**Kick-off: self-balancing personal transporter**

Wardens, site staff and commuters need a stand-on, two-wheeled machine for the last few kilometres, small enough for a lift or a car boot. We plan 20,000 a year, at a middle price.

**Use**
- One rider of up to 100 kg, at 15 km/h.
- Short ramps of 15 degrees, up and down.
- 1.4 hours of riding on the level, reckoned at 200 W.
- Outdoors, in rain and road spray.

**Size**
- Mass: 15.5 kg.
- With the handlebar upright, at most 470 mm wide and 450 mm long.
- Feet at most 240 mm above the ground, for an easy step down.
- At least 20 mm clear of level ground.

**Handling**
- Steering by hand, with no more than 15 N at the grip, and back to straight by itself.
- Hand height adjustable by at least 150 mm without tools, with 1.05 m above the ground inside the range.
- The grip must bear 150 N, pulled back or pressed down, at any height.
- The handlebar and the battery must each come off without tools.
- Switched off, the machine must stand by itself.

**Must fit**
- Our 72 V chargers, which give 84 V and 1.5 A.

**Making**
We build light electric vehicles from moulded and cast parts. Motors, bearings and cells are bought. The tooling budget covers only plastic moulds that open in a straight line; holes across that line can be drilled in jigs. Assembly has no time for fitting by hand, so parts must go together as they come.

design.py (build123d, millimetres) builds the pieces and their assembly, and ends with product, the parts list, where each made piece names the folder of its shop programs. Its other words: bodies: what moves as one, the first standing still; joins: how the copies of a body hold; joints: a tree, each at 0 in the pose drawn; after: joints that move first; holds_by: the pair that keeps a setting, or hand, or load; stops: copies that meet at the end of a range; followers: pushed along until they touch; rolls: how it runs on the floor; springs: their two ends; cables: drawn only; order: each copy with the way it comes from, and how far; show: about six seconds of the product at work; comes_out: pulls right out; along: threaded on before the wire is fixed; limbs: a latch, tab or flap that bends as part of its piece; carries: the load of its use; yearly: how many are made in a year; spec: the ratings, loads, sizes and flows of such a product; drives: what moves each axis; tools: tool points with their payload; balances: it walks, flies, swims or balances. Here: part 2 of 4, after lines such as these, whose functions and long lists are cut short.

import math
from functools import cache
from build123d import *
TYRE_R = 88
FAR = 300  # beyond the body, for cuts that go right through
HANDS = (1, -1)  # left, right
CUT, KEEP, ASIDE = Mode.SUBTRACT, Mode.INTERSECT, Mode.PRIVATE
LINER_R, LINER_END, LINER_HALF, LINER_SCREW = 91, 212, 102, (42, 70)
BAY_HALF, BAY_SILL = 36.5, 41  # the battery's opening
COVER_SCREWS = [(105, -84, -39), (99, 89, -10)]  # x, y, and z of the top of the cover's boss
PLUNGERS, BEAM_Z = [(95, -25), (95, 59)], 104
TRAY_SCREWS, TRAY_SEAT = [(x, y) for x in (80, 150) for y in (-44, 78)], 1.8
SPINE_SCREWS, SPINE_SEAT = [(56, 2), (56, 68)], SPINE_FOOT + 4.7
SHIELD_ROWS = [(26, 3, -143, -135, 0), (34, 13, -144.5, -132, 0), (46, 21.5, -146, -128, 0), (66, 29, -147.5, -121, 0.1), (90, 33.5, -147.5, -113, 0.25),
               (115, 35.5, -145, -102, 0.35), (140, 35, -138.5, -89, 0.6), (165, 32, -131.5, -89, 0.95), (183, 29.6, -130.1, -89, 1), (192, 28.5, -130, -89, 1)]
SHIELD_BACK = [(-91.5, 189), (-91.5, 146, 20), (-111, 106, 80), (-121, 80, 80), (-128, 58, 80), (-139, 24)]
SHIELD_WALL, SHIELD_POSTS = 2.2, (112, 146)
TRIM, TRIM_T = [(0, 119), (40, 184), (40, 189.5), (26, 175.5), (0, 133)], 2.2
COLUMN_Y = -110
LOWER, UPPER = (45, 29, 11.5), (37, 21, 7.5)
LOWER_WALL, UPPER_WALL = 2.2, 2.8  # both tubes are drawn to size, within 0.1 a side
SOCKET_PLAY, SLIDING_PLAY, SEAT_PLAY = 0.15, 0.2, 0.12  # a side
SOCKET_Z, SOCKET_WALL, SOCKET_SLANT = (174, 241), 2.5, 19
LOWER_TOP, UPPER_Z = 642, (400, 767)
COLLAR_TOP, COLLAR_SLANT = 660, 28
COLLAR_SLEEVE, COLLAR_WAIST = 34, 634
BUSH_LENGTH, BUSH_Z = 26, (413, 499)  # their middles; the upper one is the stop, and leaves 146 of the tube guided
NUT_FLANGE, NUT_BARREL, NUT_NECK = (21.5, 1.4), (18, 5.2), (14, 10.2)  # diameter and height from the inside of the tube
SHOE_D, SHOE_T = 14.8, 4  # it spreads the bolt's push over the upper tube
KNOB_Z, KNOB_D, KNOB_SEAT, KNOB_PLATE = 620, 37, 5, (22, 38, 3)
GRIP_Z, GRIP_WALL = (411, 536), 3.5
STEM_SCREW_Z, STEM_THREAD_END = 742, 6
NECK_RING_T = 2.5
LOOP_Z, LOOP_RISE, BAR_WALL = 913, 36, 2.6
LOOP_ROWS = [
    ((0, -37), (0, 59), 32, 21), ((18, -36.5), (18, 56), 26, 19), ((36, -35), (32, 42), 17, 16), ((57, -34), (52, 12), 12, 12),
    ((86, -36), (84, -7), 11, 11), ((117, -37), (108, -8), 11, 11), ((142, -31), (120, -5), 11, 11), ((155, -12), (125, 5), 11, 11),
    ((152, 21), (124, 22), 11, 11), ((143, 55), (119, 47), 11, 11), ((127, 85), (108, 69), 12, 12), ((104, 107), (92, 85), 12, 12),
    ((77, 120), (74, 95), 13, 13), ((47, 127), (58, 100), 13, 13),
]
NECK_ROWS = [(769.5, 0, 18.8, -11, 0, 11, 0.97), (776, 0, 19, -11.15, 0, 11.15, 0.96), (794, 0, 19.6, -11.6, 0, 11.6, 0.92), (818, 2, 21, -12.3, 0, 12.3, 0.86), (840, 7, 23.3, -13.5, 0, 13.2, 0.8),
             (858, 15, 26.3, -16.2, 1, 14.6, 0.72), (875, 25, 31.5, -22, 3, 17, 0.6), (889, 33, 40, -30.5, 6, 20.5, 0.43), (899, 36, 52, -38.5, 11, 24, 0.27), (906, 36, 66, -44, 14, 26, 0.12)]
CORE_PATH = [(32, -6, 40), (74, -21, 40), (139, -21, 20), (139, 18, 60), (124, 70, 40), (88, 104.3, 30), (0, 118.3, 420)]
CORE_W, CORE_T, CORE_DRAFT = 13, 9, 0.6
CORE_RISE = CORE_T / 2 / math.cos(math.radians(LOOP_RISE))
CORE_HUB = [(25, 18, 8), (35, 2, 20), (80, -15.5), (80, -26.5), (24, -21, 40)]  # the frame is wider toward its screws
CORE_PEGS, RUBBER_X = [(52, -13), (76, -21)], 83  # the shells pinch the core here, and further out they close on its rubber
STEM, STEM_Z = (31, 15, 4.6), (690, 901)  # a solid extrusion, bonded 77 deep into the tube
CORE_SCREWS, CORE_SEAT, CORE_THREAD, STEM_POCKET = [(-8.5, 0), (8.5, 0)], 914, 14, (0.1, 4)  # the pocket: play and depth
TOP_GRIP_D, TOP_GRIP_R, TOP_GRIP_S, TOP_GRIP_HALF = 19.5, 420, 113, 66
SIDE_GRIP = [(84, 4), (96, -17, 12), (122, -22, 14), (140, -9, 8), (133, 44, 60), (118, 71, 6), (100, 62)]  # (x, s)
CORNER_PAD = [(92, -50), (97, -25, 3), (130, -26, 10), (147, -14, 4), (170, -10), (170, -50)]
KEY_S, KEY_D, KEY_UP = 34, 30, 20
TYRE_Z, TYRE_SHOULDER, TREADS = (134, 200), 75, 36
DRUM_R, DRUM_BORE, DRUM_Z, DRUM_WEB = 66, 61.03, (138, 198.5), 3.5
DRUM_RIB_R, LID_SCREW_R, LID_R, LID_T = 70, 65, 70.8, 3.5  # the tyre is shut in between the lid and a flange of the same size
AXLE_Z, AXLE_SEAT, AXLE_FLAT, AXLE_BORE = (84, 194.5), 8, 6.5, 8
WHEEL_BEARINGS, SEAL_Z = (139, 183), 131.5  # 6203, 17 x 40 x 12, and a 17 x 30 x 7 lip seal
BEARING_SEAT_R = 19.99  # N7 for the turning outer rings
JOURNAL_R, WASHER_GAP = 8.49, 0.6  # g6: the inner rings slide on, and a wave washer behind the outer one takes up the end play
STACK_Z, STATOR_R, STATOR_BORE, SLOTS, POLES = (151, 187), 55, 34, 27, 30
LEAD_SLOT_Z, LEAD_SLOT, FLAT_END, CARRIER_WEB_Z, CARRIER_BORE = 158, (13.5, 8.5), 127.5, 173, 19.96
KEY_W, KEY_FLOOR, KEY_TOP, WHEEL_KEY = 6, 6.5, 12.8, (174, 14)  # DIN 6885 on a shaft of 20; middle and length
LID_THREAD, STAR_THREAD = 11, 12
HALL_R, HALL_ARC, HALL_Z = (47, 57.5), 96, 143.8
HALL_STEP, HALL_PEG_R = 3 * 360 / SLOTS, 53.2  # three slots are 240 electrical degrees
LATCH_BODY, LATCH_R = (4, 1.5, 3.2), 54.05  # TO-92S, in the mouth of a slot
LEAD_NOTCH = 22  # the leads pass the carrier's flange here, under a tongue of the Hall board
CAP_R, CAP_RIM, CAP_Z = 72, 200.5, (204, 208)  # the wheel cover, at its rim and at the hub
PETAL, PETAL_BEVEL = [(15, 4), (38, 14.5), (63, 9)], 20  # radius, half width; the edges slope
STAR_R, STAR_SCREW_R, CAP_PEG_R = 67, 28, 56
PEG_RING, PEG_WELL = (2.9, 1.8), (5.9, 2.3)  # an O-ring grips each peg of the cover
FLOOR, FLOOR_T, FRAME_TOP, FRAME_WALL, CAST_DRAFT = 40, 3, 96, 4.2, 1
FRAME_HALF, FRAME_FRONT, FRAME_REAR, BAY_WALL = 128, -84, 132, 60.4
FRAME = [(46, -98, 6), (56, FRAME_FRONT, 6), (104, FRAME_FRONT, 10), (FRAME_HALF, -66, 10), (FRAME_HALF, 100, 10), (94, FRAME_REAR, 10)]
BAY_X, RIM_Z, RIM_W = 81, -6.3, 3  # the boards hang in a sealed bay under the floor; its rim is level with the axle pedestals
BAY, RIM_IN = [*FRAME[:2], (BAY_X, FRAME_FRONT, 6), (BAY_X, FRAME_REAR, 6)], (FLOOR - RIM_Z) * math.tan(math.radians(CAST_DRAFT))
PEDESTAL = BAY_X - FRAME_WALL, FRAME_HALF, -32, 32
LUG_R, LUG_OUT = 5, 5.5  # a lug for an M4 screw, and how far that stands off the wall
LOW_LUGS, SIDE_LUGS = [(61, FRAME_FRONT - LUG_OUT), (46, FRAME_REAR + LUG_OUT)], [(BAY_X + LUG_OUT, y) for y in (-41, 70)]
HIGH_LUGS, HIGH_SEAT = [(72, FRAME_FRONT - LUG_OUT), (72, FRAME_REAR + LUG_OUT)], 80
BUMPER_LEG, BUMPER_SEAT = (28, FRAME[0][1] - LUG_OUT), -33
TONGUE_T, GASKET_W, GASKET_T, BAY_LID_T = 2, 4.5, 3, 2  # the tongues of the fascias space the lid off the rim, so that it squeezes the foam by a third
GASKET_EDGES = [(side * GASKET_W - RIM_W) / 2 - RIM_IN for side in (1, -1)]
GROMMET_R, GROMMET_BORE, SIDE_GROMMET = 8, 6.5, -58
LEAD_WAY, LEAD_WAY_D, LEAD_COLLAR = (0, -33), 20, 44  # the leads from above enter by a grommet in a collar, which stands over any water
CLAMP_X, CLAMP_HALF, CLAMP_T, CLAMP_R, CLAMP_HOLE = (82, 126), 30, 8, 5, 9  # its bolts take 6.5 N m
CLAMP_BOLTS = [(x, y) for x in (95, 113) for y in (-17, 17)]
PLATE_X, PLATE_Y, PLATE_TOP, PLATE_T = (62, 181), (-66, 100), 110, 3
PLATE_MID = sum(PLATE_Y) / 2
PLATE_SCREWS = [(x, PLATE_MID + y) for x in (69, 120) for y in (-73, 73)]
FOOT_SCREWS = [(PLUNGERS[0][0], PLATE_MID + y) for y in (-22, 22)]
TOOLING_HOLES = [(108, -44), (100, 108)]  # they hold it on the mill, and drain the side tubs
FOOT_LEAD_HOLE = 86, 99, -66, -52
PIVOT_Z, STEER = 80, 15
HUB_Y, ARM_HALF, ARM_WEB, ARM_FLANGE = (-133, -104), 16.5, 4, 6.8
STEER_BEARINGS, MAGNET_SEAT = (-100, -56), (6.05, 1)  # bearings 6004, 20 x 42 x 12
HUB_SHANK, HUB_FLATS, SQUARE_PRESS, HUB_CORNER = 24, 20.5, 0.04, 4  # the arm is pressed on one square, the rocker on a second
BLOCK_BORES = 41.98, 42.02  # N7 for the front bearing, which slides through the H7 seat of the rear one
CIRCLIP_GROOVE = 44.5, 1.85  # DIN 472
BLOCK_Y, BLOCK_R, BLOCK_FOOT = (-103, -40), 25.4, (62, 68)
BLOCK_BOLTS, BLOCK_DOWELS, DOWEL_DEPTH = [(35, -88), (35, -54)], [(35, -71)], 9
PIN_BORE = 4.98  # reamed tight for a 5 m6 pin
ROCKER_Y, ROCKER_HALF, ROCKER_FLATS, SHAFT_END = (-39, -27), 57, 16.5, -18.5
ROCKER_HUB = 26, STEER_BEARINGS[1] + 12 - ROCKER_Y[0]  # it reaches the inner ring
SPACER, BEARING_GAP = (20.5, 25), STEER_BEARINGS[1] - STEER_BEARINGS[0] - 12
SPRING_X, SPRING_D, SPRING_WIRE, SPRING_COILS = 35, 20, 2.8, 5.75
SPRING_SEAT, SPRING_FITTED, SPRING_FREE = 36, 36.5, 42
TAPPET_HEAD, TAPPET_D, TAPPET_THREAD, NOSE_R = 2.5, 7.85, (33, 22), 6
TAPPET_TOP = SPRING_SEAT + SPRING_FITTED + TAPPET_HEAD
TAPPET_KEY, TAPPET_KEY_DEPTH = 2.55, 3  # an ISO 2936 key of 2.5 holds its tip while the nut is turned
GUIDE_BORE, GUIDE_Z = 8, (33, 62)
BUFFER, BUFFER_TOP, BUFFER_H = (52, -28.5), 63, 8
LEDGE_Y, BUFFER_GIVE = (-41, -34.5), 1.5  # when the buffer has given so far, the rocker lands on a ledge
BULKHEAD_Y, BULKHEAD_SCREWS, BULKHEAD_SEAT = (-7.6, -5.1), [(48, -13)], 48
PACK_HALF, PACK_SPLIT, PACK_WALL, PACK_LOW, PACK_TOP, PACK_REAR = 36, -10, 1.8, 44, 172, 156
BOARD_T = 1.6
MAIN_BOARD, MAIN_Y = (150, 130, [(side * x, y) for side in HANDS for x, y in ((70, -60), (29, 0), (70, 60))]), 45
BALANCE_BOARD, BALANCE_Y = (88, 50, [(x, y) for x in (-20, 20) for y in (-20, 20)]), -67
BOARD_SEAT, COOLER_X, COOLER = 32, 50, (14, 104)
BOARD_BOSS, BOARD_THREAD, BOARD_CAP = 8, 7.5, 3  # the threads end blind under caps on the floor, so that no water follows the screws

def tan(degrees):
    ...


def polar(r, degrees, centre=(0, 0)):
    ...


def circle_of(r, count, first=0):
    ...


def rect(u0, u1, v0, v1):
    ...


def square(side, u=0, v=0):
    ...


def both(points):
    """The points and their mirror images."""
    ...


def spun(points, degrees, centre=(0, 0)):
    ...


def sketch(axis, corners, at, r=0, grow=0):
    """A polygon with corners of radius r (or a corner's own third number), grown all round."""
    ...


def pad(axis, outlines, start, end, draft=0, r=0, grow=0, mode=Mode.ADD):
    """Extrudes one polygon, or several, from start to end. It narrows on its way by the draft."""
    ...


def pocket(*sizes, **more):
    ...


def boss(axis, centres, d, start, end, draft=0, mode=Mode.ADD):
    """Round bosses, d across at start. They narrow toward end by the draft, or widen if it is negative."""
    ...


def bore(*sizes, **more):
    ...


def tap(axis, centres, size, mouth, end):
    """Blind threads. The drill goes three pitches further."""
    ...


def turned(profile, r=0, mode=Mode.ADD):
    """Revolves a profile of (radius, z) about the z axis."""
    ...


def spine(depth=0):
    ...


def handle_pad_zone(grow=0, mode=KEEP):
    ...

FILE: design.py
def make_handle_pad():
    with BuildPart() as inlay:
        add(spine())
        handle_pad_zone(-0.6)
        add(spine(2), mode=CUT)
    return inlay.part


# ---------------------------------------------------------------- nose


@cache
def shield(depth=0):
    """The left half of the nose shield, lofted upward through pointed arches that fill out round the socket."""
    arches = []
    for k, (z, half, keel, back, full) in enumerate(SHIELD_ROWS):
        flare = math.hypot(1, (SHIELD_ROWS[min(k + 1, len(SHIELD_ROWS) - 1)][1] - half) / 12)
        z, half, keel = z + 2 * depth * (k == 0), max(half - depth * flare, 2.4), keel + depth * (1.05 - 0.05 * full)
        deep = back - keel
        curve = [(0, keel), ((0.45 + 0.45 * full) * half, keel + 0.12 * (1 - full) * deep), (0.97 * half, keel + (0.4 - 0.35 * full) * deep), (half, back)]
        corners = [Vector(x, y, z) for x, y in (curve[-1], (0, back), curve[0])]
        arches.append(Wire([Edge.make_bezier(*((x, y, z) for x, y in curve)), Edge.make_line(*corners[:2]), Edge.make_line(*corners[1:])]))
    return Solid.make_loft(arches)


def shield_zone():
    pad("x", [*SHIELD_BACK, (-170, 24), (-170, SHIELD_BACK[0][1])], -60, 60, mode=KEEP)


def make_nose_shield():
    with BuildPart() as cover:
        add(shield())
        shield_zone()
        add(shield(SHIELD_WALL), mode=CUT)
        mirror(about=Plane.YZ)
        for z, root in zip(SHIELD_POSTS, (-143.6, -135.4)):
            boss("y", [(0, z)], 6.8, root, COLUMN_Y - ARM_WEB / 2, 0.5)
            bore("y", [(0, z)], 2.9, COLUMN_Y - ARM_WEB / 2, root + 1.5, 0.5)
    return cover.part


def make_nose_trim():
    with BuildPart() as trim:
        add(shield(-TRIM_T))
        pad("y", both(TRIM), SHIELD_BACK[0][0], -155, 0.6, mode=KEEP)
        add(shield(-0.05), mode=CUT)
        mirror(about=Plane.YZ)
    return trim.part


# ---------------------------------------------------------------- column


def oval(section, grow=0):
    """A tube's section round the column's axis, as a rounded polygon."""
    w, d, r = section
    return [(*p, r + grow) for p in rect(-w / 2 - grow, w / 2 + grow, -d / 2 - grow, d / 2 + grow)]


def make_lower_tube():
    with BuildPart() as tube:
        pad("z", oval(LOWER), SOCKET_Z[0], LOWER_TOP)
        pocket("z", oval(LOWER, -LOWER_WALL), SOCKET_Z[0], LOWER_TOP)
        bore("y", [(0, KNOB_Z)], NUT_BARREL[0], 0, 20)
    return tube.part


def make_upper_tube():
    with BuildPart() as tube:
        pad("z", oval(UPPER), *UPPER_Z)
        pocket("z", oval(UPPER, -UPPER_WALL), *UPPER_Z)
        bore("x", [(0, STEM_SCREW_Z)], 5.5, 0, -30)
        bore("x", [(0, z) for z in BUSH_Z], 4, -30, 30)
    return tube.part


def make_collar():
    with BuildPart() as collar:
        pad("z", oval(LOWER, 0.4), LOWER_TOP, COLLAR_TOP + 12, 1)
        split(bisect_by=Plane((0, 0, COLLAR_TOP), z_dir=(0, -tan(COLLAR_SLANT), 1)), keep=Keep.BOTTOM)
        pad("z", oval(LOWER, -LOWER_WALL - SEAT_PLAY), LOWER_TOP, LOWER_TOP - COLLAR_SLEEVE, 0.5)
        pocket("z", oval(UPPER, SLIDING_PLAY), COLLAR_WAIST, LOWER_TOP - COLLAR_SLEEVE, -0.5)
        pocket("z", oval(UPPER, SLIDING_PLAY), COLLAR_WAIST, COLLAR_TOP + 12, -0.5)
        pocket("y", both([(11.6, LOWER_TOP - COLLAR_SLEEVE - 1), (11.1, KNOB_Z + 11.4, 10)]), 0, 20)
    return collar.part


def bush_moulding():
    with BuildPart() as bush:
        pad("z", oval(LOWER, -LOWER_WALL - SLIDING_PLAY), BUSH_LENGTH / 2, -BUSH_LENGTH / 2, 0.5)
        pocket("z", oval(UPPER, SEAT_PLAY), -BUSH_LENGTH / 2, BUSH_LENGTH / 2, -0.5)
    return bush.part


def make_guide_bush():
    with BuildPart() as bush:
        add(bush_moulding())
        bore("x", [(0, 0)], 4, -30, 30)
    return bush.part


def make_knob():
    """Its axis is z. The hexagon in its hub takes the head of an M8 bolt."""
    with BuildPart() as knob:
        lobes = [(*polar(KNOB_D / 2 + (3 if k % 2 else -4.5), 30 * k), 4 if k % 2 else 6) for k in range(12)]
        pad("z", lobes, 0, 9, 6)
        pocket("z", lobes, 0, 6, 6, grow=-2.4)
        boss("z", [(0, 0)], 19, 9, -1.5, 2)
        boss("z", [(0, 0)], 22, 9, 10.5, 40)
        pocket("z", circle_of(12.88 / math.sqrt(3), 6), KNOB_SEAT, 11, -0.7)
        bore("z", [(0, 0)], 8.2, KNOB_SEAT, -3, -0.7)
    return knob.part


def nut_profile():
    (flange, thick), (barrel, step), (neck, end) = NUT_FLANGE, NUT_BARREL, NUT_NECK
    tight = barrel / 2 + 0.03
    return [(neck / 2 - 0.5, end), (neck / 2, end - 0.5), (neck / 2, step), (tight - 0.5, step), (tight, step - 0.5), (tight, 0), (flange / 2, 0), (flange / 2, -thick)]


def make_knob_nut():
    """Pressed in from inside the tube, so that the bolt draws its flange against the wall."""
    with BuildPart() as nut:
        turned([(4, NUT_NECK[1]), *nut_profile(), (4, -NUT_FLANGE[1])])
        bore("z", [(0, 0)], SHOE_D + 0.2, -NUT_FLANGE[1], SHOE_T - NUT_FLANGE[1])
    return nut.part


def make_pressure_shoe():
    with BuildPart() as shoe:
        boss("z", [(0, 0)], SHOE_D, 0, SHOE_T)
    return shoe.part


def make_knob_plate():
    width, length, thick = KNOB_PLATE
    with BuildPart() as plate:
        pad("z", rect(-width / 2, width / 2, -length / 2, length / 2), 0, thick, 10, r=8)
        bore("z", [(0, 0)], NUT_BARREL[0] + 0.2, 0, thick, -1)
    return plate.part


def make_column_grip():
    with BuildPart() as grip:
        pad("z", oval(LOWER, GRIP_WALL), *GRIP_Z)
        back, (low, high) = LOWER[1] / 2 + GRIP_WALL, GRIP_Z
        pad("x", [(1, low + 8, 8), (12, low, 4), (back + 1, low), (back + 1, high), (12, high, 4), (1, high - 10, 6)], -30, 30, mode=KEEP)
        bore("x", [(back + 38.4, low + 25 * k) for k in range(1, 5)], 80, -30, 30)  # finger waves
        pocket("z", oval(LOWER, 0.05), *GRIP_Z)
    return grip.part


def make_neck_ring():
    with BuildPart() as ring:
        pad("z", oval(UPPER, 0.5), 0, NECK_RING_T)
        pocket("z", oval(UPPER, -UPPER_WALL), 0, NECK_RING_T)
    return ring.part


# ---------------------------------------------------------------- handlebar, sized from the column's axis

LOOP = Plane((0, 0, LOOP_Z), x_dir=(-1, 0, 0), z_dir=(0, tan(LOOP_RISE), 1))


def on_loop(x, s, up=0):
    return LOOP.from_local_coords((-x, s, 0)) + Vector(0, 0, up)


def seen_from_above(corners):
    return [(x, on_loop(x, s).Y, *r) for x, s, *r in corners]


@cache
def loop_half(side, depth=0):
    """The upper (1) or lower (-1) half of the loop, lofted round from one end of the top grip to the other."""
    rows = [*(((-o[0], o[1]), (-i[0], i[1]), *h) for o, i, *h in LOOP_ROWS[:0:-1]), *LOOP_ROWS]
    arches = []
    for k, row in enumerate(rows):
        before, after = rows[max(k - 1, 0)], rows[min(k + 1, len(rows) - 1)]
        edges, end = [], (k == 0) - (k == len(rows) - 1)
        for j, hand in ((0, 1), (1, -1)):
            along = (on_loop(*after[j]) - on_loop(*before[j])).normalized()
            edges.append(on_loop(*row[j]) - LOOP.z_dir.cross(along) * (hand * depth * 1.1) + along * (depth * end))
        high, below = side * (row[2 if side > 0 else 3] - depth * 1.2) / 0.934, Vector(0, 0, -side * (1.5 + depth / 2))
        shape = ((0, 0), (0.02, 0.75), (0.22, 1.12), (0.78, 1.12), (0.98, 0.75), (1, 0))
        poles = [edges[0] + (edges[1] - edges[0]) * t + Vector(0, 0, high * h) + along * (0.5 * end * h) + below * (1 - h / 0.934) for t, h in shape]
        arches.append(Wire([Edge.make_bezier(*poles), Edge.make_line(poles[-1], poles[0])]))
    return Solid.make_loft(arches)


@cache
def neck(depth=0):
    rings = []
    for k, (z, rise, half, front, mid, back, full) in enumerate(NECK_ROWS):
        under, over = NECK_ROWS[max(k - 1, 0)], NECK_ROWS[min(k + 1, len(NECK_ROWS) - 1)]
        wall = lambda j: depth * math.hypot(1, (over[j] - under[j]) / (over[0] - under[0]))
        z, w, front, back = z + depth * ((k == len(NECK_ROWS) - 1) - (k == 0)), half - wall(2), front + wall(3), back - wall(5)
        quarter = lambda end: [(x, y, z - y * tan(rise)) for x, y in ((0, end), (w * full, end), (w, mid + (end - mid) * full), (w, mid))]
        ahead, behind = quarter(front), quarter(back)
        rings.append(Wire([Edge.make_bezier(*ahead), Edge.make_bezier(*behind[::-1]), Edge.make_line(behind[0], ahead[0])]))
    with BuildPart() as body:
        add(Solid.make_loft(rings))
        mirror(about=Plane.YZ)
    return body.part


@cache
def bar_body(side):
    """The solid handlebar above (1) or below (-1) its joint line."""
    with BuildPart() as body:
        add([loop_half(side), neck()] if side < 0 else loop_half(side))
        split(bisect_by=LOOP, keep=Keep.TOP if side > 0 else Keep.BOTTOM)
    return body.part


def window(zone, side, grow, mode):
    """The room of a rubber grip. It narrows away from the joint line."""
    face = lambda up: LOOP * sketch("z", [(-x, *rest) for x, *rest in zone], 0, grow=grow - up * tan(1))
    loft([Pos(0, 0, side * up) * face(up) for up in (-5, 25)], ruled=True, mode=mode)


def bar_shell(side):
    with BuildPart() as room:
        add([loop_half(side, BAR_WALL), neck(BAR_WALL - 0.7)] if side < 0 else loop_half(side, BAR_WALL))
        with BuildPart(mode=CUT):
            for x, s in both(CORE_PEGS):
                seat = on_loop(x, s, side * CORE_RISE)
                boss("z", [(seat.X, seat.Y)], 3, seat.Z - 2 * side, seat.Z + 14 * side, -1)
            split(bisect_by=LOOP.offset(side * (CORE_T / 2 + 0.02)), keep=Keep.TOP if side > 0 else Keep.BOTTOM)
    with BuildPart() as shell:
        add(bar_body(side))
        add(room.part, mode=CUT)
        for zone in (SIDE_GRIP, CORNER_PAD):
            for hand in HANDS:
                window([(hand * x, *rest) for x, *rest in zone], side, 0.1, CUT)
        add(top_bar(0.1), mode=CUT)
        pocket("y", rect(-20, 20, LOOP_Z - 30, LOOP_Z), on_loop(*LOOP_ROWS[0][0]).Y - 0.4, 40)  # a flat for the gate
        if side > 0:
            bore("z", [key_stud()], 8, LOOP_Z, 1000)
    return shell.part


def key_stud():
    return 0, (on_loop(0, KEY_S) + LOOP.z_dir * KEY_UP).Y


def make_remote_key():
    with BuildPart() as key:
        with BuildSketch(LOOP.offset(KEY_UP - 6)):
            with Locations((0, KEY_S)):
                Circle(KEY_D / 2)
        extrude(amount=21, dir=LOOP.z_dir)
        fillet(key.faces().sort_by(Axis((0, 0, 0), LOOP.z_dir))[-1].edges(), 2.5)
        with BuildPart():  # its strap lies down the hub
            add(loop_half(1, -3))
            pad("z", seen_from_above(rect(-4, 4, -27, 12)), LOOP_Z - 5, 1000, r=3, mode=KEEP)
        add(loop_half(1, -0.1), mode=CUT)
        boss("z", [key_stud()], 8.2, LOOP_Z + 51, LOOP_Z + 36)
        with BuildPart():  # the stud's bead buttons under the shell
            boss("z", [key_stud()], 9.4, LOOP_Z + 43, LOOP_Z + 35)
            add(loop_half(1, BAR_WALL + 0.1), mode=KEEP)
    return key.part


def make_bar_stem():
    with BuildPart() as stem:
        pad("z", oval(STEM), *STEM_Z)
        tap("x", [(0, STEM_SCREW_Z)], 5, -STEM[0] / 2, -STEM_THREAD_END)
        tap("z", CORE_SCREWS, 6, STEM_Z[1], STEM_Z[1] - CORE_THREAD)
    return stem.part


def make_lower_bar_shell():
    return bar_shell(-1)


def make_upper_bar_shell():
    return bar_shell(1)


@cache
def top_bar(grow=0):
    """The bowed grip between the ends of the loop."""
    centre, angle = on_loop(0, TOP_GRIP_S - TOP_GRIP_R), math.degrees(math.asin((TOP_GRIP_HALF + grow) / TOP_GRIP_R))
    across, up = LOOP.y_dir * (TOP_GRIP_D / 2 + grow), Vector(0, 0, TOP_GRIP_D / 2 - 1 + grow)
    section = Face(Wire(Edge.make_spline([on_loop(0, TOP_GRIP_S) + across * u + up * v for u, v in circle_of(1, 12)], periodic=True)))
    return Solid.revolve(section.rotate(Axis(centre, LOOP.z_dir), -angle), 2 * angle, Axis(centre, LOOP.z_dir))


def core_layer(outline, side, grow, draft, mode=Mode.ADD):
    """A layer of the core above (1) or below (-1) the loop's plane. Like the shells, it leaves its die along the column."""
    face = lambda more: LOOP * sketch("z", both(outline), 0, grow=grow + more)
    loft([face(0), Pos(0, 0, side * CORE_RISE) * face(-draft)], ruled=True, mode=mode)


@cache
def core_casting():
    """The frame of the loop, with a foot for the stem."""
    with BuildPart() as core:
        for side in (1, -1):
            with BuildPart():
                core_layer(CORE_PATH, side, CORE_W / 2, CORE_DRAFT)
                core_layer(CORE_PATH, side, -CORE_W / 2, -CORE_DRAFT, CUT)
                core_layer(CORE_HUB, side, 0, CORE_DRAFT)
        with BuildPart():
            pad("z", oval(STEM, 3.5), STEM_Z[1] - STEM_POCKET[1], LOOP_Z + 12, -2)
            split(bisect_by=LOOP, keep=Keep.BOTTOM)
        bore("z", CORE_SCREWS, 12, CORE_SEAT, LOOP_Z + 20, -4)
    return core.part


@cache
def make_bar_core():
    with BuildPart() as core:
        add(core_casting())
        pocket("z", oval(STEM, STEM_POCKET[0]), STEM_Z[1], STEM_Z[1] - STEM_POCKET[1])
        bore("z", CORE_SCREWS, 6.6, STEM_Z[1], CORE_SEAT)
    return core.part


def hub_zone():
    """The part of the loop, seen from above, in which the core stays bare."""
    return seen_from_above(rect(-RUBBER_X, RUBBER_X, -60, 72))


def make_grips():
    """One shot of rubber round the core. It fills the shells, and comes through them as top grip, side grips and corner pads."""
    with BuildPart() as rubber:
        for side, shy in ((1, 0), (-1, 0.25)):  # the lower half stands back at the parting line
            half = lambda depth: split(loop_half(side, depth + shy), LOOP, Keep.TOP if side > 0 else Keep.BOTTOM, mode=ASIDE)
            with BuildPart():
                add(half(BAR_WALL + 0.15))
                pocket("z", hub_zone(), LOOP_Z - 60 * side, LOOP_Z + 80 * side, -1, grow=-1)
            for zone in (SIDE_GRIP, CORNER_PAD):
                for hand in HANDS:
                    with BuildPart():
                        add(half(0))
                        window([(hand * x, *rest) for x, *rest in zone], side, 0, KEEP)
        add(top_bar())
        add(core_casting(), mode=CUT)
    return rubber.part


# ---------------------------------------------------------------- wheels


def drum_ribs(grow, mode):
    """Six ribs carry the lid's screws and drive the tyre."""
    rib = [(DRUM_R - 3, -7.5), (DRUM_RIB_R, -4.5, 2.5), (DRUM_RIB_R, 4.5, 2.5), (DRUM_R - 3, 7.5)]
    pad("z", [spun(rib, 60 * k) for k in range(6)], DRUM_Z[1] - DRUM_WEB, DRUM_Z[0] - 0.4 * (mode is not CUT), 0.8, grow=grow, mode=mode)


def make_tyre():
    inner, outer = TYRE_Z
    middle, flange = (inner + outer) / 2, DRUM_Z[1] - DRUM_WEB
    with BuildPart() as tyre:
        with BuildSketch(Plane.XZ):
            with BuildLine():
                Polyline((TYRE_SHOULDER, inner), (LID_R + 0.3, inner), (LID_R + 0.3, DRUM_Z[0]), (DRUM_R - 1, DRUM_Z[0]), (DRUM_R - 0.25, flange),
                         (LID_R + 0.3, flange), (LID_R + 0.3, outer), (TYRE_SHOULDER, outer))
                ThreePointArc((TYRE_SHOULDER, outer), (TYRE_R, middle), (TYRE_SHOULDER, inner))
            make_face()
        revolve(axis=Axis.Z)
        drum_ribs(0.1, CUT)
        with BuildPart(mode=CUT):  # wedges of tread, staggered on the two sides
            for way in (1, -1):
                wedge = [(0, middle + 2 * way), (-1, middle + 36 * way), (5, middle + 36 * way), (0.8, middle + 2 * way)]
                groove = pad("x", wedge, 70, 95, mode=ASIDE)
                with PolarLocations(0, TREADS, start_angle=90 / TREADS * way):
                    add(groove)
            with BuildSketch(Plane.XZ):
                with BuildLine():
                    ThreePointArc((TYRE_SHOULDER - 2.4, outer), (TYRE_R - 2, middle), (TYRE_SHOULDER - 2.4, inner))
                    Polyline((TYRE_SHOULDER - 2.4, inner), (TYRE_SHOULDER - 2.4, inner - 5), (0, inner - 5), (0, outer + 5), (TYRE_SHOULDER - 2.4, outer + 5), (TYRE_SHOULDER - 2.4, outer))
                make_face()
            revolve(axis=Axis.Z, mode=CUT)
    return tyre.part


def cap_z(r):
    """The outer face of the wheel cover."""
    return CAP_Z[1] + (CAP_Z[0] - CAP_Z[1]) * (r - 16) / (CAP_R - 16)


def cap_outside():
    return [(16.5, cap_z(16.5)), (CAP_R - 0.3, cap_z(CAP_R), 2.5), (CAP_R, CAP_RIM)]


def make_wheel_cover():
    with BuildPart() as cover:
        turned([*cap_outside(), (CAP_R - 2, CAP_RIM), (CAP_R - 2.3, cap_z(CAP_R - 2) - 2), (16.5, cap_z(16.5) - 2)])
        petal = [*PETAL, *((r, -w) for r, w in PETAL[::-1])]
        pocket("z", [spun(petal, 72 * k) for k in range(5)], CAP_Z[0] - 2, CAP_Z[1] + 1, -PETAL_BEVEL, r=2, grow=-1.2)
        boss("z", circle_of(CAP_PEG_R, 5, 36), 3, cap_z(CAP_PEG_R) - 1, DRUM_Z[1] + 0.2)
    return cover.part


def star_inside():
    return [(STAR_R, cap_z(STAR_R) - 4.1), (13, cap_z(13) - 4.1), (12.7, CAP_Z[1] - 1), (0, CAP_Z[1] - 1)]


def star_wells():
    bore("z", circle_of(STAR_SCREW_R, 5, 36), 6.2, DRUM_Z[1] + 2, CAP_Z[1], -1)
    bore("z", circle_of(CAP_PEG_R, 5, 36), 3.3, DRUM_Z[1] + PEG_WELL[1], CAP_Z[1])


def make_wheel_star():
    with BuildPart() as star:
        turned([(0, CAP_Z[1] + 1), (14.6, CAP_Z[1] + 1, 1.5), (15, cap_z(15) - 2.1), (STAR_R, cap_z(STAR_R) - 2.1), *star_inside()])
        boss("z", circle_of(STAR_SCREW_R, 5, 36), 9.4, cap_z(STAR_SCREW_R) - 3, DRUM_Z[1], 1)
        boss("z", circle_of(CAP_PEG_R, 5, 36), 9.4, cap_z(CAP_PEG_R) - 3, DRUM_Z[1] + 0.1, 1)
        bore("z", circle_of(CAP_PEG_R, 5, 36), PEG_WELL[0], DRUM_Z[1], DRUM_Z[1] + PEG_WELL[1], 0.5)
        star_wells()
        bore("z", circle_of(STAR_SCREW_R, 5, 36), 3.4, DRUM_Z[1], CAP_Z[1])
    return star.part


@cache
def drum_casting():
    mouth, back = DRUM_Z
    floor, seat = back - DRUM_WEB, WHEEL_BEARINGS[1]
    with BuildPart() as drum:
        turned([(0, back + 0.4), (LID_R - 0.1, back + 0.4, 1.4), (LID_R, floor), (DRUM_R, floor), (DRUM_R - 0.75, mouth - 0.4), (DRUM_BORE - 0.4, mouth - 0.4), (DRUM_BORE - 1.5, STACK_Z[1] - 1), (DRUM_BORE - 1.8, floor, 2),
                (25, floor, 1.5), (24.4, seat + 1, 1), (19.6, seat + 1), (19, floor - 0.5), (17, floor - 0.5), (16.5, floor + 0.5), (0, floor + 0.5)])
        drum_ribs(0, Mode.ADD)
        bore("z", circle_of(LID_SCREW_R, 6), 5.6, back + 0.4, back - 19, 2)
        boss("z", circle_of(STAR_SCREW_R, 5, 36), 8, floor + 1, floor - 6, 3)
    return drum.part


def drum_seats():
    """For the magnet ring, and for the outer bearing."""
    mouth, seat = DRUM_Z[0], WHEEL_BEARINGS[1]
    return ([(DRUM_BORE + 0.5, mouth), (DRUM_BORE, mouth + 0.5), (DRUM_BORE, STACK_Z[1]), (DRUM_BORE - 3, STACK_Z[1])],
            [(20.5, seat + 1), (BEARING_SEAT_R, seat + 1.5), (BEARING_SEAT_R, seat + 12), (16, seat + 12)])


def make_rotor_drum():
    mouth = DRUM_Z[0]
    with BuildPart() as drum:
        add(drum_casting())
        split(bisect_by=Plane.XY.offset(mouth))
        split(bisect_by=Plane.XY.offset(DRUM_Z[1]), keep=Keep.BOTTOM)
        for seat in drum_seats():
            turned([*seat, (seat[-1][0], seat[0][1])], mode=CUT)
        tap("z", circle_of(LID_SCREW_R, 6), 4, mouth, mouth + LID_THREAD)
        bore("z", circle_of(STAR_SCREW_R, 5, 36), 3, DRUM_Z[1], DRUM_Z[1] - STAR_THREAD)
    return drum.part

@cache
def lid_casting():
    face, seat = DRUM_Z[0], WHEEL_BEARINGS[0]
    with BuildPart() as lid:
        turned([(14.6, SEAL_Z - 0.5), (18.3, SEAL_Z - 0.5, 0.8), (18.6, face - LID_T, 1), (LID_R - 0.06, face - LID_T), (LID_R, face + 0.4), (DRUM_BORE + 0.6, face + 0.4),
                (DRUM_BORE + 0.4, face + 3), (57.8, face + 3, 0.8), (57.4, face - 0.5, 1), (24.6, face - 0.5, 1.5), (24, seat + 11, 1), (19.6, seat + 11), (19, seat + 0.4), (14.7, seat + 0.4)])
        pocket("z", rect(LID_R - 0.3, LID_R + 1, -10, 10), face + 1, face - 4, -0.5)  # a flat for the gate
    return lid.part


def lid_seats():
    """The spigot that enters the drum, and the bore for bearing and seal."""
    face, seat = DRUM_Z[0], WHEEL_BEARINGS[0]
    return ([(DRUM_BORE - 0.53, face + 3), (DRUM_BORE - 0.03, face + 2.5), (DRUM_BORE - 0.03, face), (LID_R + 1, face)],
            [(20.5, seat + 11), (BEARING_SEAT_R, seat + 10.5), (BEARING_SEAT_R, seat), (15, seat), (15, SEAL_Z - 1.5)])


def make_motor_lid():
    face, (spigot, seats) = DRUM_Z[0], lid_seats()
    with BuildPart() as lid:
        add(lid_casting())
        turned([*spigot, (spigot[-1][0], spigot[0][1])], mode=CUT)
        turned([*seats, (0, seats[-1][1]), (0, seats[0][1])], mode=CUT)
        with Locations(Plane((0, 0, face - LID_T), z_dir=(0, 0, -1))):
            with PolarLocations(LID_SCREW_R, 6):
                CounterSinkHole(2.25, 4.5, LID_T + 1, 90)
    return lid.part


def axle_profile():
    (start, end), (inner, outer) = AXLE_Z, WHEEL_BEARINGS
    shoulder = outer - WASHER_GAP
    return [(AXLE_SEAT - 0.5, start), (AXLE_SEAT, start + 0.5), (AXLE_SEAT, FRAME_HALF), (JOURNAL_R, FRAME_HALF + 1.5), (JOURNAL_R, inner + 12), (10, inner + 12),
            (10, shoulder - 0.5), (9.8, shoulder), (JOURNAL_R, shoulder), (JOURNAL_R, end - 0.5), (8, end)]


def make_axle():
    with BuildPart() as axle:
        turned([(0, AXLE_Z[0]), *axle_profile(), (0, AXLE_Z[1])])
        bore("z", [(0, 0)], AXLE_BORE, AXLE_Z[0], LEAD_SLOT_Z)
        pocket("y", rect(-10, 10, AXLE_Z[0], FLAT_END), -AXLE_FLAT, -10)
        for middle, length, width, floor in ((LEAD_SLOT_Z, *LEAD_SLOT, 0), (*WHEEL_KEY, KEY_W, KEY_FLOOR)):
            pocket("y", rect(-width / 2, width / 2, middle - length / 2, middle + length / 2), -floor, -15, r=width / 2 - 0.01)
    return axle.part


@cache
def carrier_casting():
    (low, high), web = STACK_Z, CARRIER_WEB_Z
    with BuildPart() as carrier:
        turned([(9.7, web - 8), (15, web - 8, 1), (15.5, web - 2, 1.5), (30.2, web - 2, 1.5), (31, low - 5), (36.65, low - 5), (36.7, low + 0.4), (STATOR_BORE + 0.9, low + 0.4),
                (STATOR_BORE + 0.4, high - 2), (30.8, high - 2), (30.2, web + 2, 1.5), (15.5, web + 2, 1.5), (15, web + 9, 1), (9.7, web + 9), (9.3, web)])
        bore("z", circle_of(23, 6), 10, web + 2, web - 2, 4)
        pocket("z", rect(36.2, 38, -10, 10), low + 0.4, low - 6, -0.5)  # a flat for the gate
        pocket("z", rect(-LEAD_NOTCH / 2, LEAD_NOTCH / 2, -40, -20), low + 0.4, low - 6, -3)
    return carrier.part


def stack_seat():
    low, high = STACK_Z
    return [(STATOR_BORE - 0.47, high - 2), (STATOR_BORE + 0.045, high - 2.5), (STATOR_BORE + 0.045, low), (40, low)]


def make_stator_carrier():
    (low, high), web = STACK_Z, CARRIER_WEB_Z
    with BuildPart() as carrier:
        add(carrier_casting())
        turned([*stack_seat(), (40, high - 2)], mode=CUT)
        bore("z", [(0, 0)], CARRIER_BORE, web - 9, web + 10)
        pocket("z", rect(-KEY_W / 2, KEY_W / 2, -KEY_TOP, 0), web - 9, web + 10)
    return carrier.part


def hall_pegs():
    return [polar(HALL_PEG_R, -90 + side * HALL_STEP / 2) for side in (-1, 1)]


def latch_section(grow=0):
    """The latch in the lowest slot."""
    width, thick, _ = LATCH_BODY
    return rect(-width / 2 - grow, width / 2 + grow, -LATCH_R - thick / 2 - 10 * grow, thick / 2 - LATCH_R + grow)


def make_stator():
    low, high = STACK_Z
    tooth = [(37, -2.2), (52, -2.2), (53.5, -5), (54.75, -5), (STATOR_R, 0), (54.75, 5), (53.5, 5), (52, 2.2), (37, 2.2)]
    angles = [360 * (k + 0.5) / SLOTS - 90 for k in range(SLOTS)]
    with BuildPart() as stator:
        turned(rect(STATOR_BORE, 38.5, low, high))
        pad("z", [spun(tooth, a) for a in angles], low, high)
        pad("z", [spun([(39.5, -4.2), (51, -5.5), (51, 5.5), (39.5, 4.2)], a) for a in angles], low - 5, high + 5)
        pocket("z", [spun(latch_section(0.05), k * HALL_STEP) for k in (-1, 0, 1)], low, low + LATCH_BODY[2] + 1)
        boss("z", hall_pegs(), 3.6, low, HALL_Z + BOARD_T)  # two posts of the slot insulation carry the Hall board
        boss("z", hall_pegs(), 2.4, HALL_Z + BOARD_T, HALL_Z - 0.5)
    return stator.part


def make_hall_latch():
    low = STACK_Z[0] + 0.9
    with BuildPart() as latch:
        pad("z", latch_section(), low, low + LATCH_BODY[2])
        pad("z", [square(0.4, k * 1.27, -LATCH_R) for k in (-1, 0, 1)], low, HALL_Z + BOARD_T)
    return latch.part


def make_magnet_ring():
    with BuildPart() as ring:
        turned(rect(58, DRUM_BORE - 0.03, *STACK_Z))
        pad("z", [spun(rect(STATOR_R + 0.5, 58.5, -5.4, 5.4), 360 * k / POLES) for k in range(POLES)], *STACK_Z)
    return ring.part


def hall_outline():
    end, tongue = HALL_ARC / 2 - 90, LEAD_NOTCH / 2 - 0.5
    return both([(tongue, -29, 1.5), (tongue, -41, 2), polar(HALL_R[0], end), polar(HALL_R[1], end), (0, -HALL_R[1] / math.cos(math.radians(HALL_ARC / 2)), HALL_R[1])])


def make_hall_board():
    with BuildPart() as board:
        pad("z", hall_outline(), 0, BOARD_T)
        bore("z", hall_pegs(), 2.5, 0, BOARD_T)
    return board.part


def make_axle_clamp():
    with BuildPart() as plate:
        pad("z", rect(*CLAMP_X, -CLAMP_HALF, CLAMP_HALF), 0, CLAMP_T, r=CLAMP_R)
        bore("z", CLAMP_BOLTS, CLAMP_HOLE, 0, CLAMP_T)
    return plate.part


# ---------------------------------------------------------------- chassis and deck

SPRING = SPRING_X, sum(ROCKER_Y) / 2


def board_bosses():
    return [(x, y + middle) for board, middle in ((MAIN_BOARD, MAIN_Y), (BALANCE_BOARD, BALANCE_Y)) for x, y in board[2]]


def board_cap(x, y):
    """It runs from the rail or the wall beside it round its screw."""
    r = BOARD_BOSS / 2
    return [(x - r - 2, y - r), (x + r, y - r, r - 1), (x + r, y + r, r - 1), (x - r - 2, y + r)]


def lugs(places, root=LUG_OUT + 2.5):
    """Each runs from the nearest wall of the bay round its screw."""
    lug = [(-root, -LUG_R), (LUG_R, -LUG_R, LUG_R - 0.1), (LUG_R, LUG_R, LUG_R - 0.1), (-root, LUG_R)]
    return [spun(lug, 0 if x > BAY_X else math.copysign(90, y), (x, y)) for x, y in places]


def cover_legs():
    """The front pair also clamps the bumper."""
    return [(x, y, top + TONGUE_T * (y < 0)) for x, y, top in COVER_SCREWS]


def notch(grow=0):
    """The arch in the bay's rim that takes a grommet."""
    return both([(GROMMET_R + 0.25 + grow, RIM_Z), (GROMMET_R + grow, GROMMET_R + grow, GROMMET_R - 0.2 + grow)])


@cache
def chassis_casting():
    """As it leaves the die: a tub for battery and steering, a bay round the boards, and a pedestal for each axle."""
    high, under, stock = FRAME_TOP - FLOOR, FLOOR - FLOOR_T, 0.4
    lean = high * tan(CAST_DRAFT)
    with BuildPart() as casting:
        pad("z", both(FRAME), FLOOR, FRAME_TOP, CAST_DRAFT)
        pad("z", both(FRAME), FLOOR, under, CAST_DRAFT)
        pad("z", both(BAY), FLOOR, RIM_Z, CAST_DRAFT)
        pocket("z", both(BAY), RIM_Z, under, CAST_DRAFT, grow=-RIM_IN - RIM_W)
        pocket("z", [(BAY_WALL, FRAME_FRONT, 6), *FRAME[2:], (BAY_WALL, FRAME_REAR, 6)], FRAME_TOP, FLOOR, CAST_DRAFT, grow=lean - FRAME_WALL)
        pocket("z", rect(-BAY_WALL, BAY_WALL, -110, FRAME_REAR - FRAME_WALL), FRAME_TOP, FLOOR, CAST_DRAFT, r=3, grow=lean)
        pocket("y", both([(BAY_HALF + 3.6, FLOOR, 2), (BAY_HALF + 4.6, FRAME_TOP)]), 120, 140)  # the battery's way in, and the tub's drain
        pocket("z", rect(-FAR, 0, -FAR, FAR), -50, FRAME_TOP)
        # the axle's pedestal
        pad("z", rect(*PEDESTAL), FLOOR, RIM_Z - stock, CAST_DRAFT, r=8)
        with BuildPart(mode=CUT):
            pad("z", rect(*PEDESTAL), FLOOR, RIM_Z + 5, CAST_DRAFT, r=8, grow=-FRAME_WALL)
            bore("z", CLAMP_BOLTS, 15, RIM_Z, 15, 2)
            pocket("x", both([(13.5, -7), (12.5, 12.5, 12)]), 70, 140)
        pocket("x", both([(AXLE_SEAT - 0.2, -10), (AXLE_SEAT - 0.7, AXLE_SEAT - stock, 7)]), 70, 140)
        bore("z", CLAMP_BOLTS, 6, RIM_Z - stock, 12, 1.5)
        # round the bay
        pad("z", lugs([*LOW_LUGS, *SIDE_LUGS, BUMPER_LEG]), FLOOR, RIM_Z, CAST_DRAFT)
        pad("z", lugs(HIGH_LUGS), FLOOR, HIGH_SEAT, CAST_DRAFT)
        boss("z", [BUMPER_LEG], 2 * LUG_R + 0.4, FLOOR, BUMPER_SEAT, 0.8)
        bore("z", [*LOW_LUGS, *SIDE_LUGS], 5.8, FLOOR, RIM_Z + 18, 1.2)
        bore("z", [*LOW_LUGS, *SIDE_LUGS], 2.7, RIM_Z, RIM_Z + 10, 1.5)
        bore("z", HIGH_LUGS, 5.8, FLOOR, HIGH_SEAT - 17, 1.2)
        bore("z", HIGH_LUGS, 2.7, HIGH_SEAT, HIGH_SEAT - 10, 1.5)
        bore("z", [BUMPER_LEG], 6.4, FLOOR, FLOOR - 32, 1.2)
        pocket("x", [(SIDE_GROMMET + y, *rest) for y, *rest in notch()], BAY_X - 8, BAY_X + 3)
        pocket("y", notch(), FRAME_REAR - 8, FRAME_REAR + 3)
        # above the floor
        for x, y in PLATE_SCREWS:
            wall, way = (BAY_WALL + 1, 1) if x < PLUNGERS[0][0] else (FRAME_HALF - 1, -1)
            pad("z", [(wall, y - 5.6), (x + 5.6 * way, y - 5.6, 5), (x + 5.6 * way, y + 5.6, 5), (wall, y + 5.6)], FLOOR, FRAME_TOP, CAST_DRAFT)
        pad("z", [rect(x - 4.8, BAY_WALL + 3.5, y - 4.6, y + 4.6) for x, y in SPINE_SCREWS], FLOOR, FRAME_TOP, 0.7, r=2)
        bore("z", SPINE_SCREWS, 2.7, FRAME_TOP, FRAME_TOP - 11, 1.5)
        bore("z", PLATE_SCREWS, 6.5, under, FRAME_TOP - 22, 2)
        bore("z", PLATE_SCREWS, 3.7, FRAME_TOP, FRAME_TOP - 16, 1.5)
        bore("z", TOOLING_HOLES, 6.5, under, FLOOR, 4)
        boss("z", BLOCK_BOLTS, 17, FLOOR, BLOCK_FOOT[0] + stock, 1.5)
        boss("z", BLOCK_DOWELS, 11, FLOOR, BLOCK_FOOT[0] + stock, 1.5)
        bore("z", BLOCK_DOWELS, 5.5, under, BLOCK_FOOT[0] - DOWEL_DEPTH - 5, 2)
        for (x, y), end in zip(BLOCK_BOLTS, (FRAME_FRONT + 4.5, BLOCK_BOLTS[1][1])):  # ribs tie the block to the walls
            pad("z", [(x, y - 3.2), (BAY_WALL + 2, end - 3.2), (BAY_WALL + 2, end + 3.2), (x, y + 3.2)], FLOOR, BLOCK_FOOT[0] - 2, 1.5)
        bore("z", BLOCK_BOLTS, 6.2, BLOCK_FOOT[0] + stock, FLOOR + 10.5, 1.5)
        bore("z", BLOCK_BOLTS, 6.2, under, FLOOR + 9.5, 1.5)
        x, y = BUFFER
        pad("z", [(x - 5, LEDGE_Y[1] - 2), (x + 5, LEDGE_Y[1] - 2), (x + 5, y + 5.5, 4.5), (x - 5, y + 5.5, 4.5)], FLOOR, BUFFER_TOP - BUFFER_H, CAST_DRAFT)
        pad("z", rect(x - 5, BAY_WALL + 2, *LEDGE_Y), FLOOR, BUFFER_TOP - BUFFER_GIVE, CAST_DRAFT, r=1.5, grow=0.3)
        bore("z", [(x + 1, LEDGE_Y[1] - 1.3)], 6, under, FLOOR + 11, 2)
        boss("z", BULKHEAD_SCREWS, 9, FLOOR, BULKHEAD_SEAT, 3)
        boss("z", [SPRING], SPRING_D + 7, under, GUIDE_Z[0] - stock, 4)
        bore("z", [SPRING], SPRING_D + 1.4, SPRING_SEAT, FLOOR, -4)
        boss("z", [SPRING], SPRING_D - 2 * SPRING_WIRE - 0.4, SPRING_SEAT, GUIDE_Z[1], CAST_DRAFT)
        bore("z", [SPRING], GUIDE_BORE - 0.6, GUIDE_Z[1], FLOOR, 1.5)
        pad("z", rect(22, 25.5, 0, FRAME_REAR - 2), FLOOR, PACK_LOW - 0.1, 4)  # the battery's rail
        pad("z", rect(PACK_HALF + 0.2, PACK_HALF + 3.4, 10, FRAME_REAR - 10), FLOOR, FLOOR + 14, 2)  # and its guide
        pad("z", [board_cap(x, y + MAIN_Y) for x, y in MAIN_BOARD[2] if x > 0], FLOOR, FLOOR + BOARD_CAP, 4)
        boss("z", [(x, y + BALANCE_Y) for x, y in BALANCE_BOARD[2] if x > 0], BOARD_BOSS, FLOOR, FLOOR + BOARD_CAP, 4)
        # under the floor
        for x, y, end in cover_legs():
            boss("z", [(x, y)], 9.8, FLOOR, end, 0.6)
        bore("z", [COVER_SCREWS[1][:2]], 5.6, FLOOR, FLOOR - 27, 1.2)
        boss("z", [p for p in board_bosses() if p[0] > 0], BOARD_BOSS, under, BOARD_SEAT, 4)
        pad("z", cooler(COOLER_X), under, BOARD_SEAT + 0.4, 5, r=3, grow=2)
        pocket("z", cooler(COOLER_X), BOARD_SEAT + 0.8, BOARD_SEAT + 0.4, -10, r=1, grow=0.1)  # it squeezes the thermal pad by a fifth
        pocket("z", rect(*FOOT_LEAD_HOLE), under, FLOOR, 5, r=5)
        mirror(about=Plane.YZ)
        boss("z", [LEAD_WAY], LEAD_WAY_D + 6, FLOOR, LEAD_COLLAR, 4)
        for end in (LEAD_COLLAR, under):
            bore("z", [LEAD_WAY], LEAD_WAY_D, FLOOR, end, -4)
    return casting.part


def cooler(x):
    return rect(x - COOLER[0] / 2, x + COOLER[0] / 2, MAIN_Y - COOLER[1] / 2, MAIN_Y + COOLER[1] / 2)


def chassis_threads():
    """Tapped holes: size, places, z of the mouth and z of the thread's end."""
    return [(8, both(CLAMP_BOLTS), RIM_Z, 18), (8, both(BLOCK_BOLTS), BLOCK_FOOT[0], FLOOR - 6), (5, both(PLATE_SCREWS), FRAME_TOP, FRAME_TOP - 15),
            (4, both(SPINE_SCREWS), FRAME_TOP, FRAME_TOP - 12), (4, both([BUFFER]), BUFFER_TOP - BUFFER_H, BUFFER_TOP - BUFFER_H - 10),
            (4, both(BULKHEAD_SCREWS), BULKHEAD_SEAT, FLOOR - 2), (3, board_bosses(), BOARD_SEAT, BOARD_SEAT + BOARD_THREAD),
            (4, both(LOW_LUGS + SIDE_LUGS), RIM_Z, RIM_Z + 11), (4, both(HIGH_LUGS), HIGH_SEAT, HIGH_SEAT - 11), (4, both([BUMPER_LEG]), BUMPER_SEAT, BUMPER_SEAT + 11),
            *((4, both([(x, y)]), end, end + 11) for x, y, end in cover_legs())]


def make_chassis():
    with BuildPart() as chassis:
        add(chassis_casting())
        pocket("z", rect(-FAR, FAR, -35, 35), RIM_Z, RIM_Z - 1)
        pocket("x", both([(AXLE_SEAT, -10), (AXLE_SEAT, AXLE_SEAT, AXLE_SEAT - 0.001)]), -140, 140)
        pocket("z", rect(-46, 46, -100, -44), BLOCK_FOOT[0], BLOCK_FOOT[0] + 1)
        for size, places, mouth, end in chassis_threads():
            tap("z", places, size, mouth, end)
        bore("z", both(BLOCK_DOWELS), PIN_BORE, BLOCK_FOOT[0], BLOCK_FOOT[0] - DOWEL_DEPTH)
        bore("z", both(BLOCK_DOWELS), 4.8, BLOCK_FOOT[0], BLOCK_FOOT[0] - DOWEL_DEPTH - 1)
        bore("z", both([SPRING]), GUIDE_BORE, *GUIDE_Z)
        bore("z", both([SPRING]), SPRING_D + 8, GUIDE_Z[0], GUIDE_Z[0] - 1)  # the face that stops the tappet's washer
        for hand in (1, -1):
            bore("x", both([LINER_SCREW]), 2.4, hand * FRAME_HALF, hand * (FRAME_HALF - 9))
    return chassis.part


def make_bay_gasket():
    with BuildPart() as gasket:
        pad("z", both(BAY), 0, GASKET_T, grow=GASKET_EDGES[0])
        pocket("z", both(BAY), 0, GASKET_T, grow=GASKET_EDGES[1])
    return gasket.part


def make_bay_lid():
    top = RIM_Z - TONGUE_T
    low = top - BAY_LID_T
    with BuildPart() as lid:
        pad("z", both(BAY), top, low - 8, 1, grow=-0.3)
        with BuildPart(mode=CUT):
            pad("z", both(BAY), low, low - 8, -1, grow=-2.3)
            pocket("z", [rect(-BAY_X, BAY_X, y - 0.7, y + 0.7) for y in (-41, 15, 70)], low, low - 6, 0.5)
        pad("z", [[(hand * x, *rest) for x, *rest in lug] for hand in HANDS for lug in lugs(LOW_LUGS + SIDE_LUGS, LUG_OUT + 1.5)], top, low - 1)
        boss("z", both(SIDE_LUGS), 8.4, top, RIM_Z)
        bore("z", both(LOW_LUGS + SIDE_LUGS), 4.5, low - 1, RIM_Z)
    return lid.part


def make_bay_grommet():
    """x runs out through the wall, from its inner face. A flange inside takes a pull on the leads, which enter by a slit."""
    with BuildPart() as grommet:
        pad("x", notch(0.3), 0, FRAME_WALL)
        pad("x", notch(2), -1.5, 0)
        bore("x", [(0, 0)], GROMMET_BORE, -1.5, FRAME_WALL)
        pocket("x", rect(-0.15, 0.15, RIM_Z - 1, 0), -1.5, FRAME_WALL)
    return grommet.part


def deck_edge():
    (inner, outer), (front, rear) = PLATE_X, PLATE_Y
    return [(inner, front, 5), (outer, front, 20), (outer, rear, 20), (inner, rear, 5)]


def deck_outside():
    with BuildPart() as body:
        pad("z", deck_edge(), FRAME_TOP, PLATE_TOP, 1.5)
        bore("z", PLATE_SCREWS, 10.6, PLATE_TOP, FRAME_TOP + 4, 3)
    return body.part


@cache
def deck_casting():
    (inner, outer), (front, rear) = PLATE_X, PLATE_Y
    with BuildPart() as room:
        pad("z", deck_edge(), FRAME_TOP, PLATE_TOP - PLATE_T, 2, grow=-3)
        ribs = [rect(inner, outer, PLATE_MID + y - 1.1, PLATE_MID + y + 1.1) for y in (-61, -22, 0, 22, 61)]
        pocket("z", [*ribs, rect(124.5, 127, front, rear)], FRAME_TOP, PLATE_TOP, -2)
        pads = [rect(x - 7.5, x + 7.5, *sorted((y - math.copysign(7.5, y), y + math.copysign(12, y)))) for x, y in PLATE_SCREWS]
        pocket("z", pads, FRAME_TOP, PLATE_TOP, -2, r=3)
        bore("z", TRAY_SCREWS + FOOT_SCREWS, 8, FRAME_TOP, PLATE_TOP, -2)
    with BuildPart() as plate:
        add(deck_outside())
        add(room.part, mode=CUT)
        bore("z", PLATE_SCREWS, 6, FRAME_TOP, FRAME_TOP + 4, 3.5)
        bore("z", PLUNGERS, 13, PLATE_TOP - PLATE_T, PLATE_TOP, 5)
    return plate.part


def make_deck_plate():
    with BuildPart() as plate:
        add(deck_casting())
        bore("z", TRAY_SCREWS, 4, FRAME_TOP, PLATE_TOP)
        bore("z", FOOT_SCREWS, 3, FRAME_TOP, PLATE_TOP)
    return plate.part


# ---------------------------------------------------------------- steering. Shaft, spacer and rocker have their axis along z, which is the body's y.


@cache
def block_casting():
    (front, rear), (low, high) = BLOCK_Y, BLOCK_FOOT
    middle, feet = BLOCK_DOWELS[0][1], rect(-44, 44, low - 0.4 - PIVOT_Z, high + 0.4 - PIVOT_Z)
    with BuildPart() as block:
        for end, foot in ((front, front + 6), (rear, rear - 5)):
            boss("y", [(0, 0)], 2 * BLOCK_R, middle, end, 1)
            pad("y", feet, middle, foot, 0.6, r=1.5, grow=0.1)
        bore("y", [(0, 0)], 41.2, rear, STEER_BEARINGS[0] + 0.4, 1)
        bore("y", [(0, 0)], 36, front, STEER_BEARINGS[0] + 0.4, 3)
    return block.part


def block_bore():
    """(radius, y) from the mouth: a lead-in, the rear seat, a relief, a second lead-in and the front seat."""
    (tight, loose), (first, second), rear = (d / 2 for d in BLOCK_BORES), STEER_BEARINGS, BLOCK_Y[1]
    return [(loose + 0.5, rear), (loose, rear - 0.5), (loose, second - 1), (loose + 0.25, second - 3), (loose + 0.25, first + 14), (tight, first + 13), (tight, first), (17.5, first)]


def make_steering_block():
    (front, rear), (low, high) = BLOCK_Y, BLOCK_FOOT
    with BuildPart() as block:
        add(block_casting())
        revolve(sketch("z", [*block_bore(), (17.5, rear)], 0), Axis.Y, mode=CUT)
        bore("y", [(0, 0)], CIRCLIP_GROOVE[0], STEER_BEARINGS[1] + 12, STEER_BEARINGS[1] + 12 + CIRCLIP_GROOVE[1])
        pocket("z", [rect(25.5, 50, front, rear), rect(-50, -25.5, front, rear)], low - PIVOT_Z, low - PIVOT_Z - 3)
        bore("z", both(BLOCK_BOLTS), 15, high - PIVOT_Z, high - PIVOT_Z + 3)
        bore("z", both(BLOCK_BOLTS), 9, -30, 0)
        bore("z", both(BLOCK_DOWELS), 5.02, -30, 0)
    return block.part


def shaft_profile():
    head, step, neck = HUB_Y[0], STEER_BEARINGS[0] - 0.5, ROCKER_Y[1] - 2
    return [(13, head - 3), (13.5, head - 2.5), (13.5, head), (HUB_SHANK / 2, head), (HUB_SHANK / 2, step - 2), (10, step),
            (10, neck - 1.5), (8, neck), (6.8, neck), (6.8, neck + 2.5), (8, neck + 2.5), (8, SHAFT_END - 1), (7, SHAFT_END)]


def shaft_squares():
    """Across the flats, from and to."""
    return [(HUB_FLATS, HUB_Y[0], STEER_BEARINGS[0]), (ROCKER_FLATS, STEER_BEARINGS[1] + 11.5, ROCKER_Y[1])]


def make_steering_shaft():
    with BuildPart() as shaft:
        turned([(0, HUB_Y[0] - 3), *shaft_profile(), (0, SHAFT_END)])
        bore("z", [(0, 0)], MAGNET_SEAT[0], SHAFT_END, SHAFT_END - MAGNET_SEAT[1])
        for flats, start, end in shaft_squares():
            pocket("z", [spun(rect(flats / 2, 14, -8, 8), 90 * k) for k in range(4)], start, end)
    return shaft.part


def make_bearing_spacer():
    with BuildPart() as tube:
        turned(rect(SPACER[0] / 2, SPACER[1] / 2, 0, BEARING_GAP))
    return tube.part


def rocker_plate(start, end):
    """y is down. A round nose meets each tappet, and each end lands flat on its buffer at full lean."""
    land = lambda x: (PIVOT_Z - BUFFER_TOP - x * math.sin(math.radians(STEER))) / math.cos(math.radians(STEER))
    outline = both([(9, 16, 10), (22, 2.5, 4), (SPRING_X + 7, 1.2, 3), (47, 1.2, 1.5), (49.5, land(49.5), 1), (ROCKER_HALF, land(ROCKER_HALF), 1), (ROCKER_HALF, -3.5, 2), (9, -16, 10)])
    with BuildPart(mode=ASIDE) as plate:
        pad("z", outline, start, end)
        boss("z", both([(SPRING_X, PIVOT_Z - TAPPET_TOP - NOSE_R)]), 2 * NOSE_R, start, end)
    return plate.part


def rocker_hole():
    with BuildPart() as rod:
        pad("z", square(ROCKER_FLATS - SQUARE_PRESS), -20, 30, r=2)
    return rod.part


def make_rocker():
    with BuildPart() as rocker:
        add(rocker_plate(0, ROCKER_Y[1] - ROCKER_Y[0]))
        boss("z", [(0, 0)], ROCKER_HUB[0], 0, ROCKER_HUB[1])
        add(rocker_hole(), mode=CUT)
    return rocker.part


def make_centring_spring():
    with BuildPart() as spring:
        turned(rect(SPRING_D / 2 - SPRING_WIRE, SPRING_D / 2, 0, SPRING_FITTED))
    return spring.part


def tappet_profile(thread=6):
    (shoulder, tip), under = TAPPET_THREAD, TAPPET_TOP - TAPPET_HEAD
    return [(0, tip), (thread / 2 - 0.5, tip), (thread / 2, tip + 0.5), (thread / 2, shoulder), (TAPPET_D / 2, shoulder), (TAPPET_D / 2, under), (SPRING_D / 2, under), (SPRING_D / 2, TAPPET_TOP), (0, TAPPET_TOP)]


def make_tappet():
    with BuildPart() as tappet:
        turned(tappet_profile())
        pocket("z", circle_of(TAPPET_KEY / math.sqrt(3), 6), TAPPET_THREAD[1], TAPPET_THREAD[1] + TAPPET_KEY_DEPTH)
    return tappet.part


SOCKET_MOUTH = Plane((0, 0, SOCKET_Z[1]), z_dir=(0, -tan(SOCKET_SLANT), 1))


def socket_core():
    """The hollow of the socket as cast, with the funnel that leads the tube in."""
    rim = lambda grow, down: Pos(0, 0, -down) * section(pad("z", oval(LOWER, grow), SOCKET_Z[0], 280, mode=ASIDE), SOCKET_MOUTH, mode=ASIDE).face()
    with BuildPart(mode=ASIDE) as core:
        pad("z", oval(LOWER, -0.2), SOCKET_Z[1] + 20, SOCKET_Z[0], 0.7)
        loft([rim(-0.8, 4.5), rim(1.1, -0.5)], ruled=True)
    return core.part
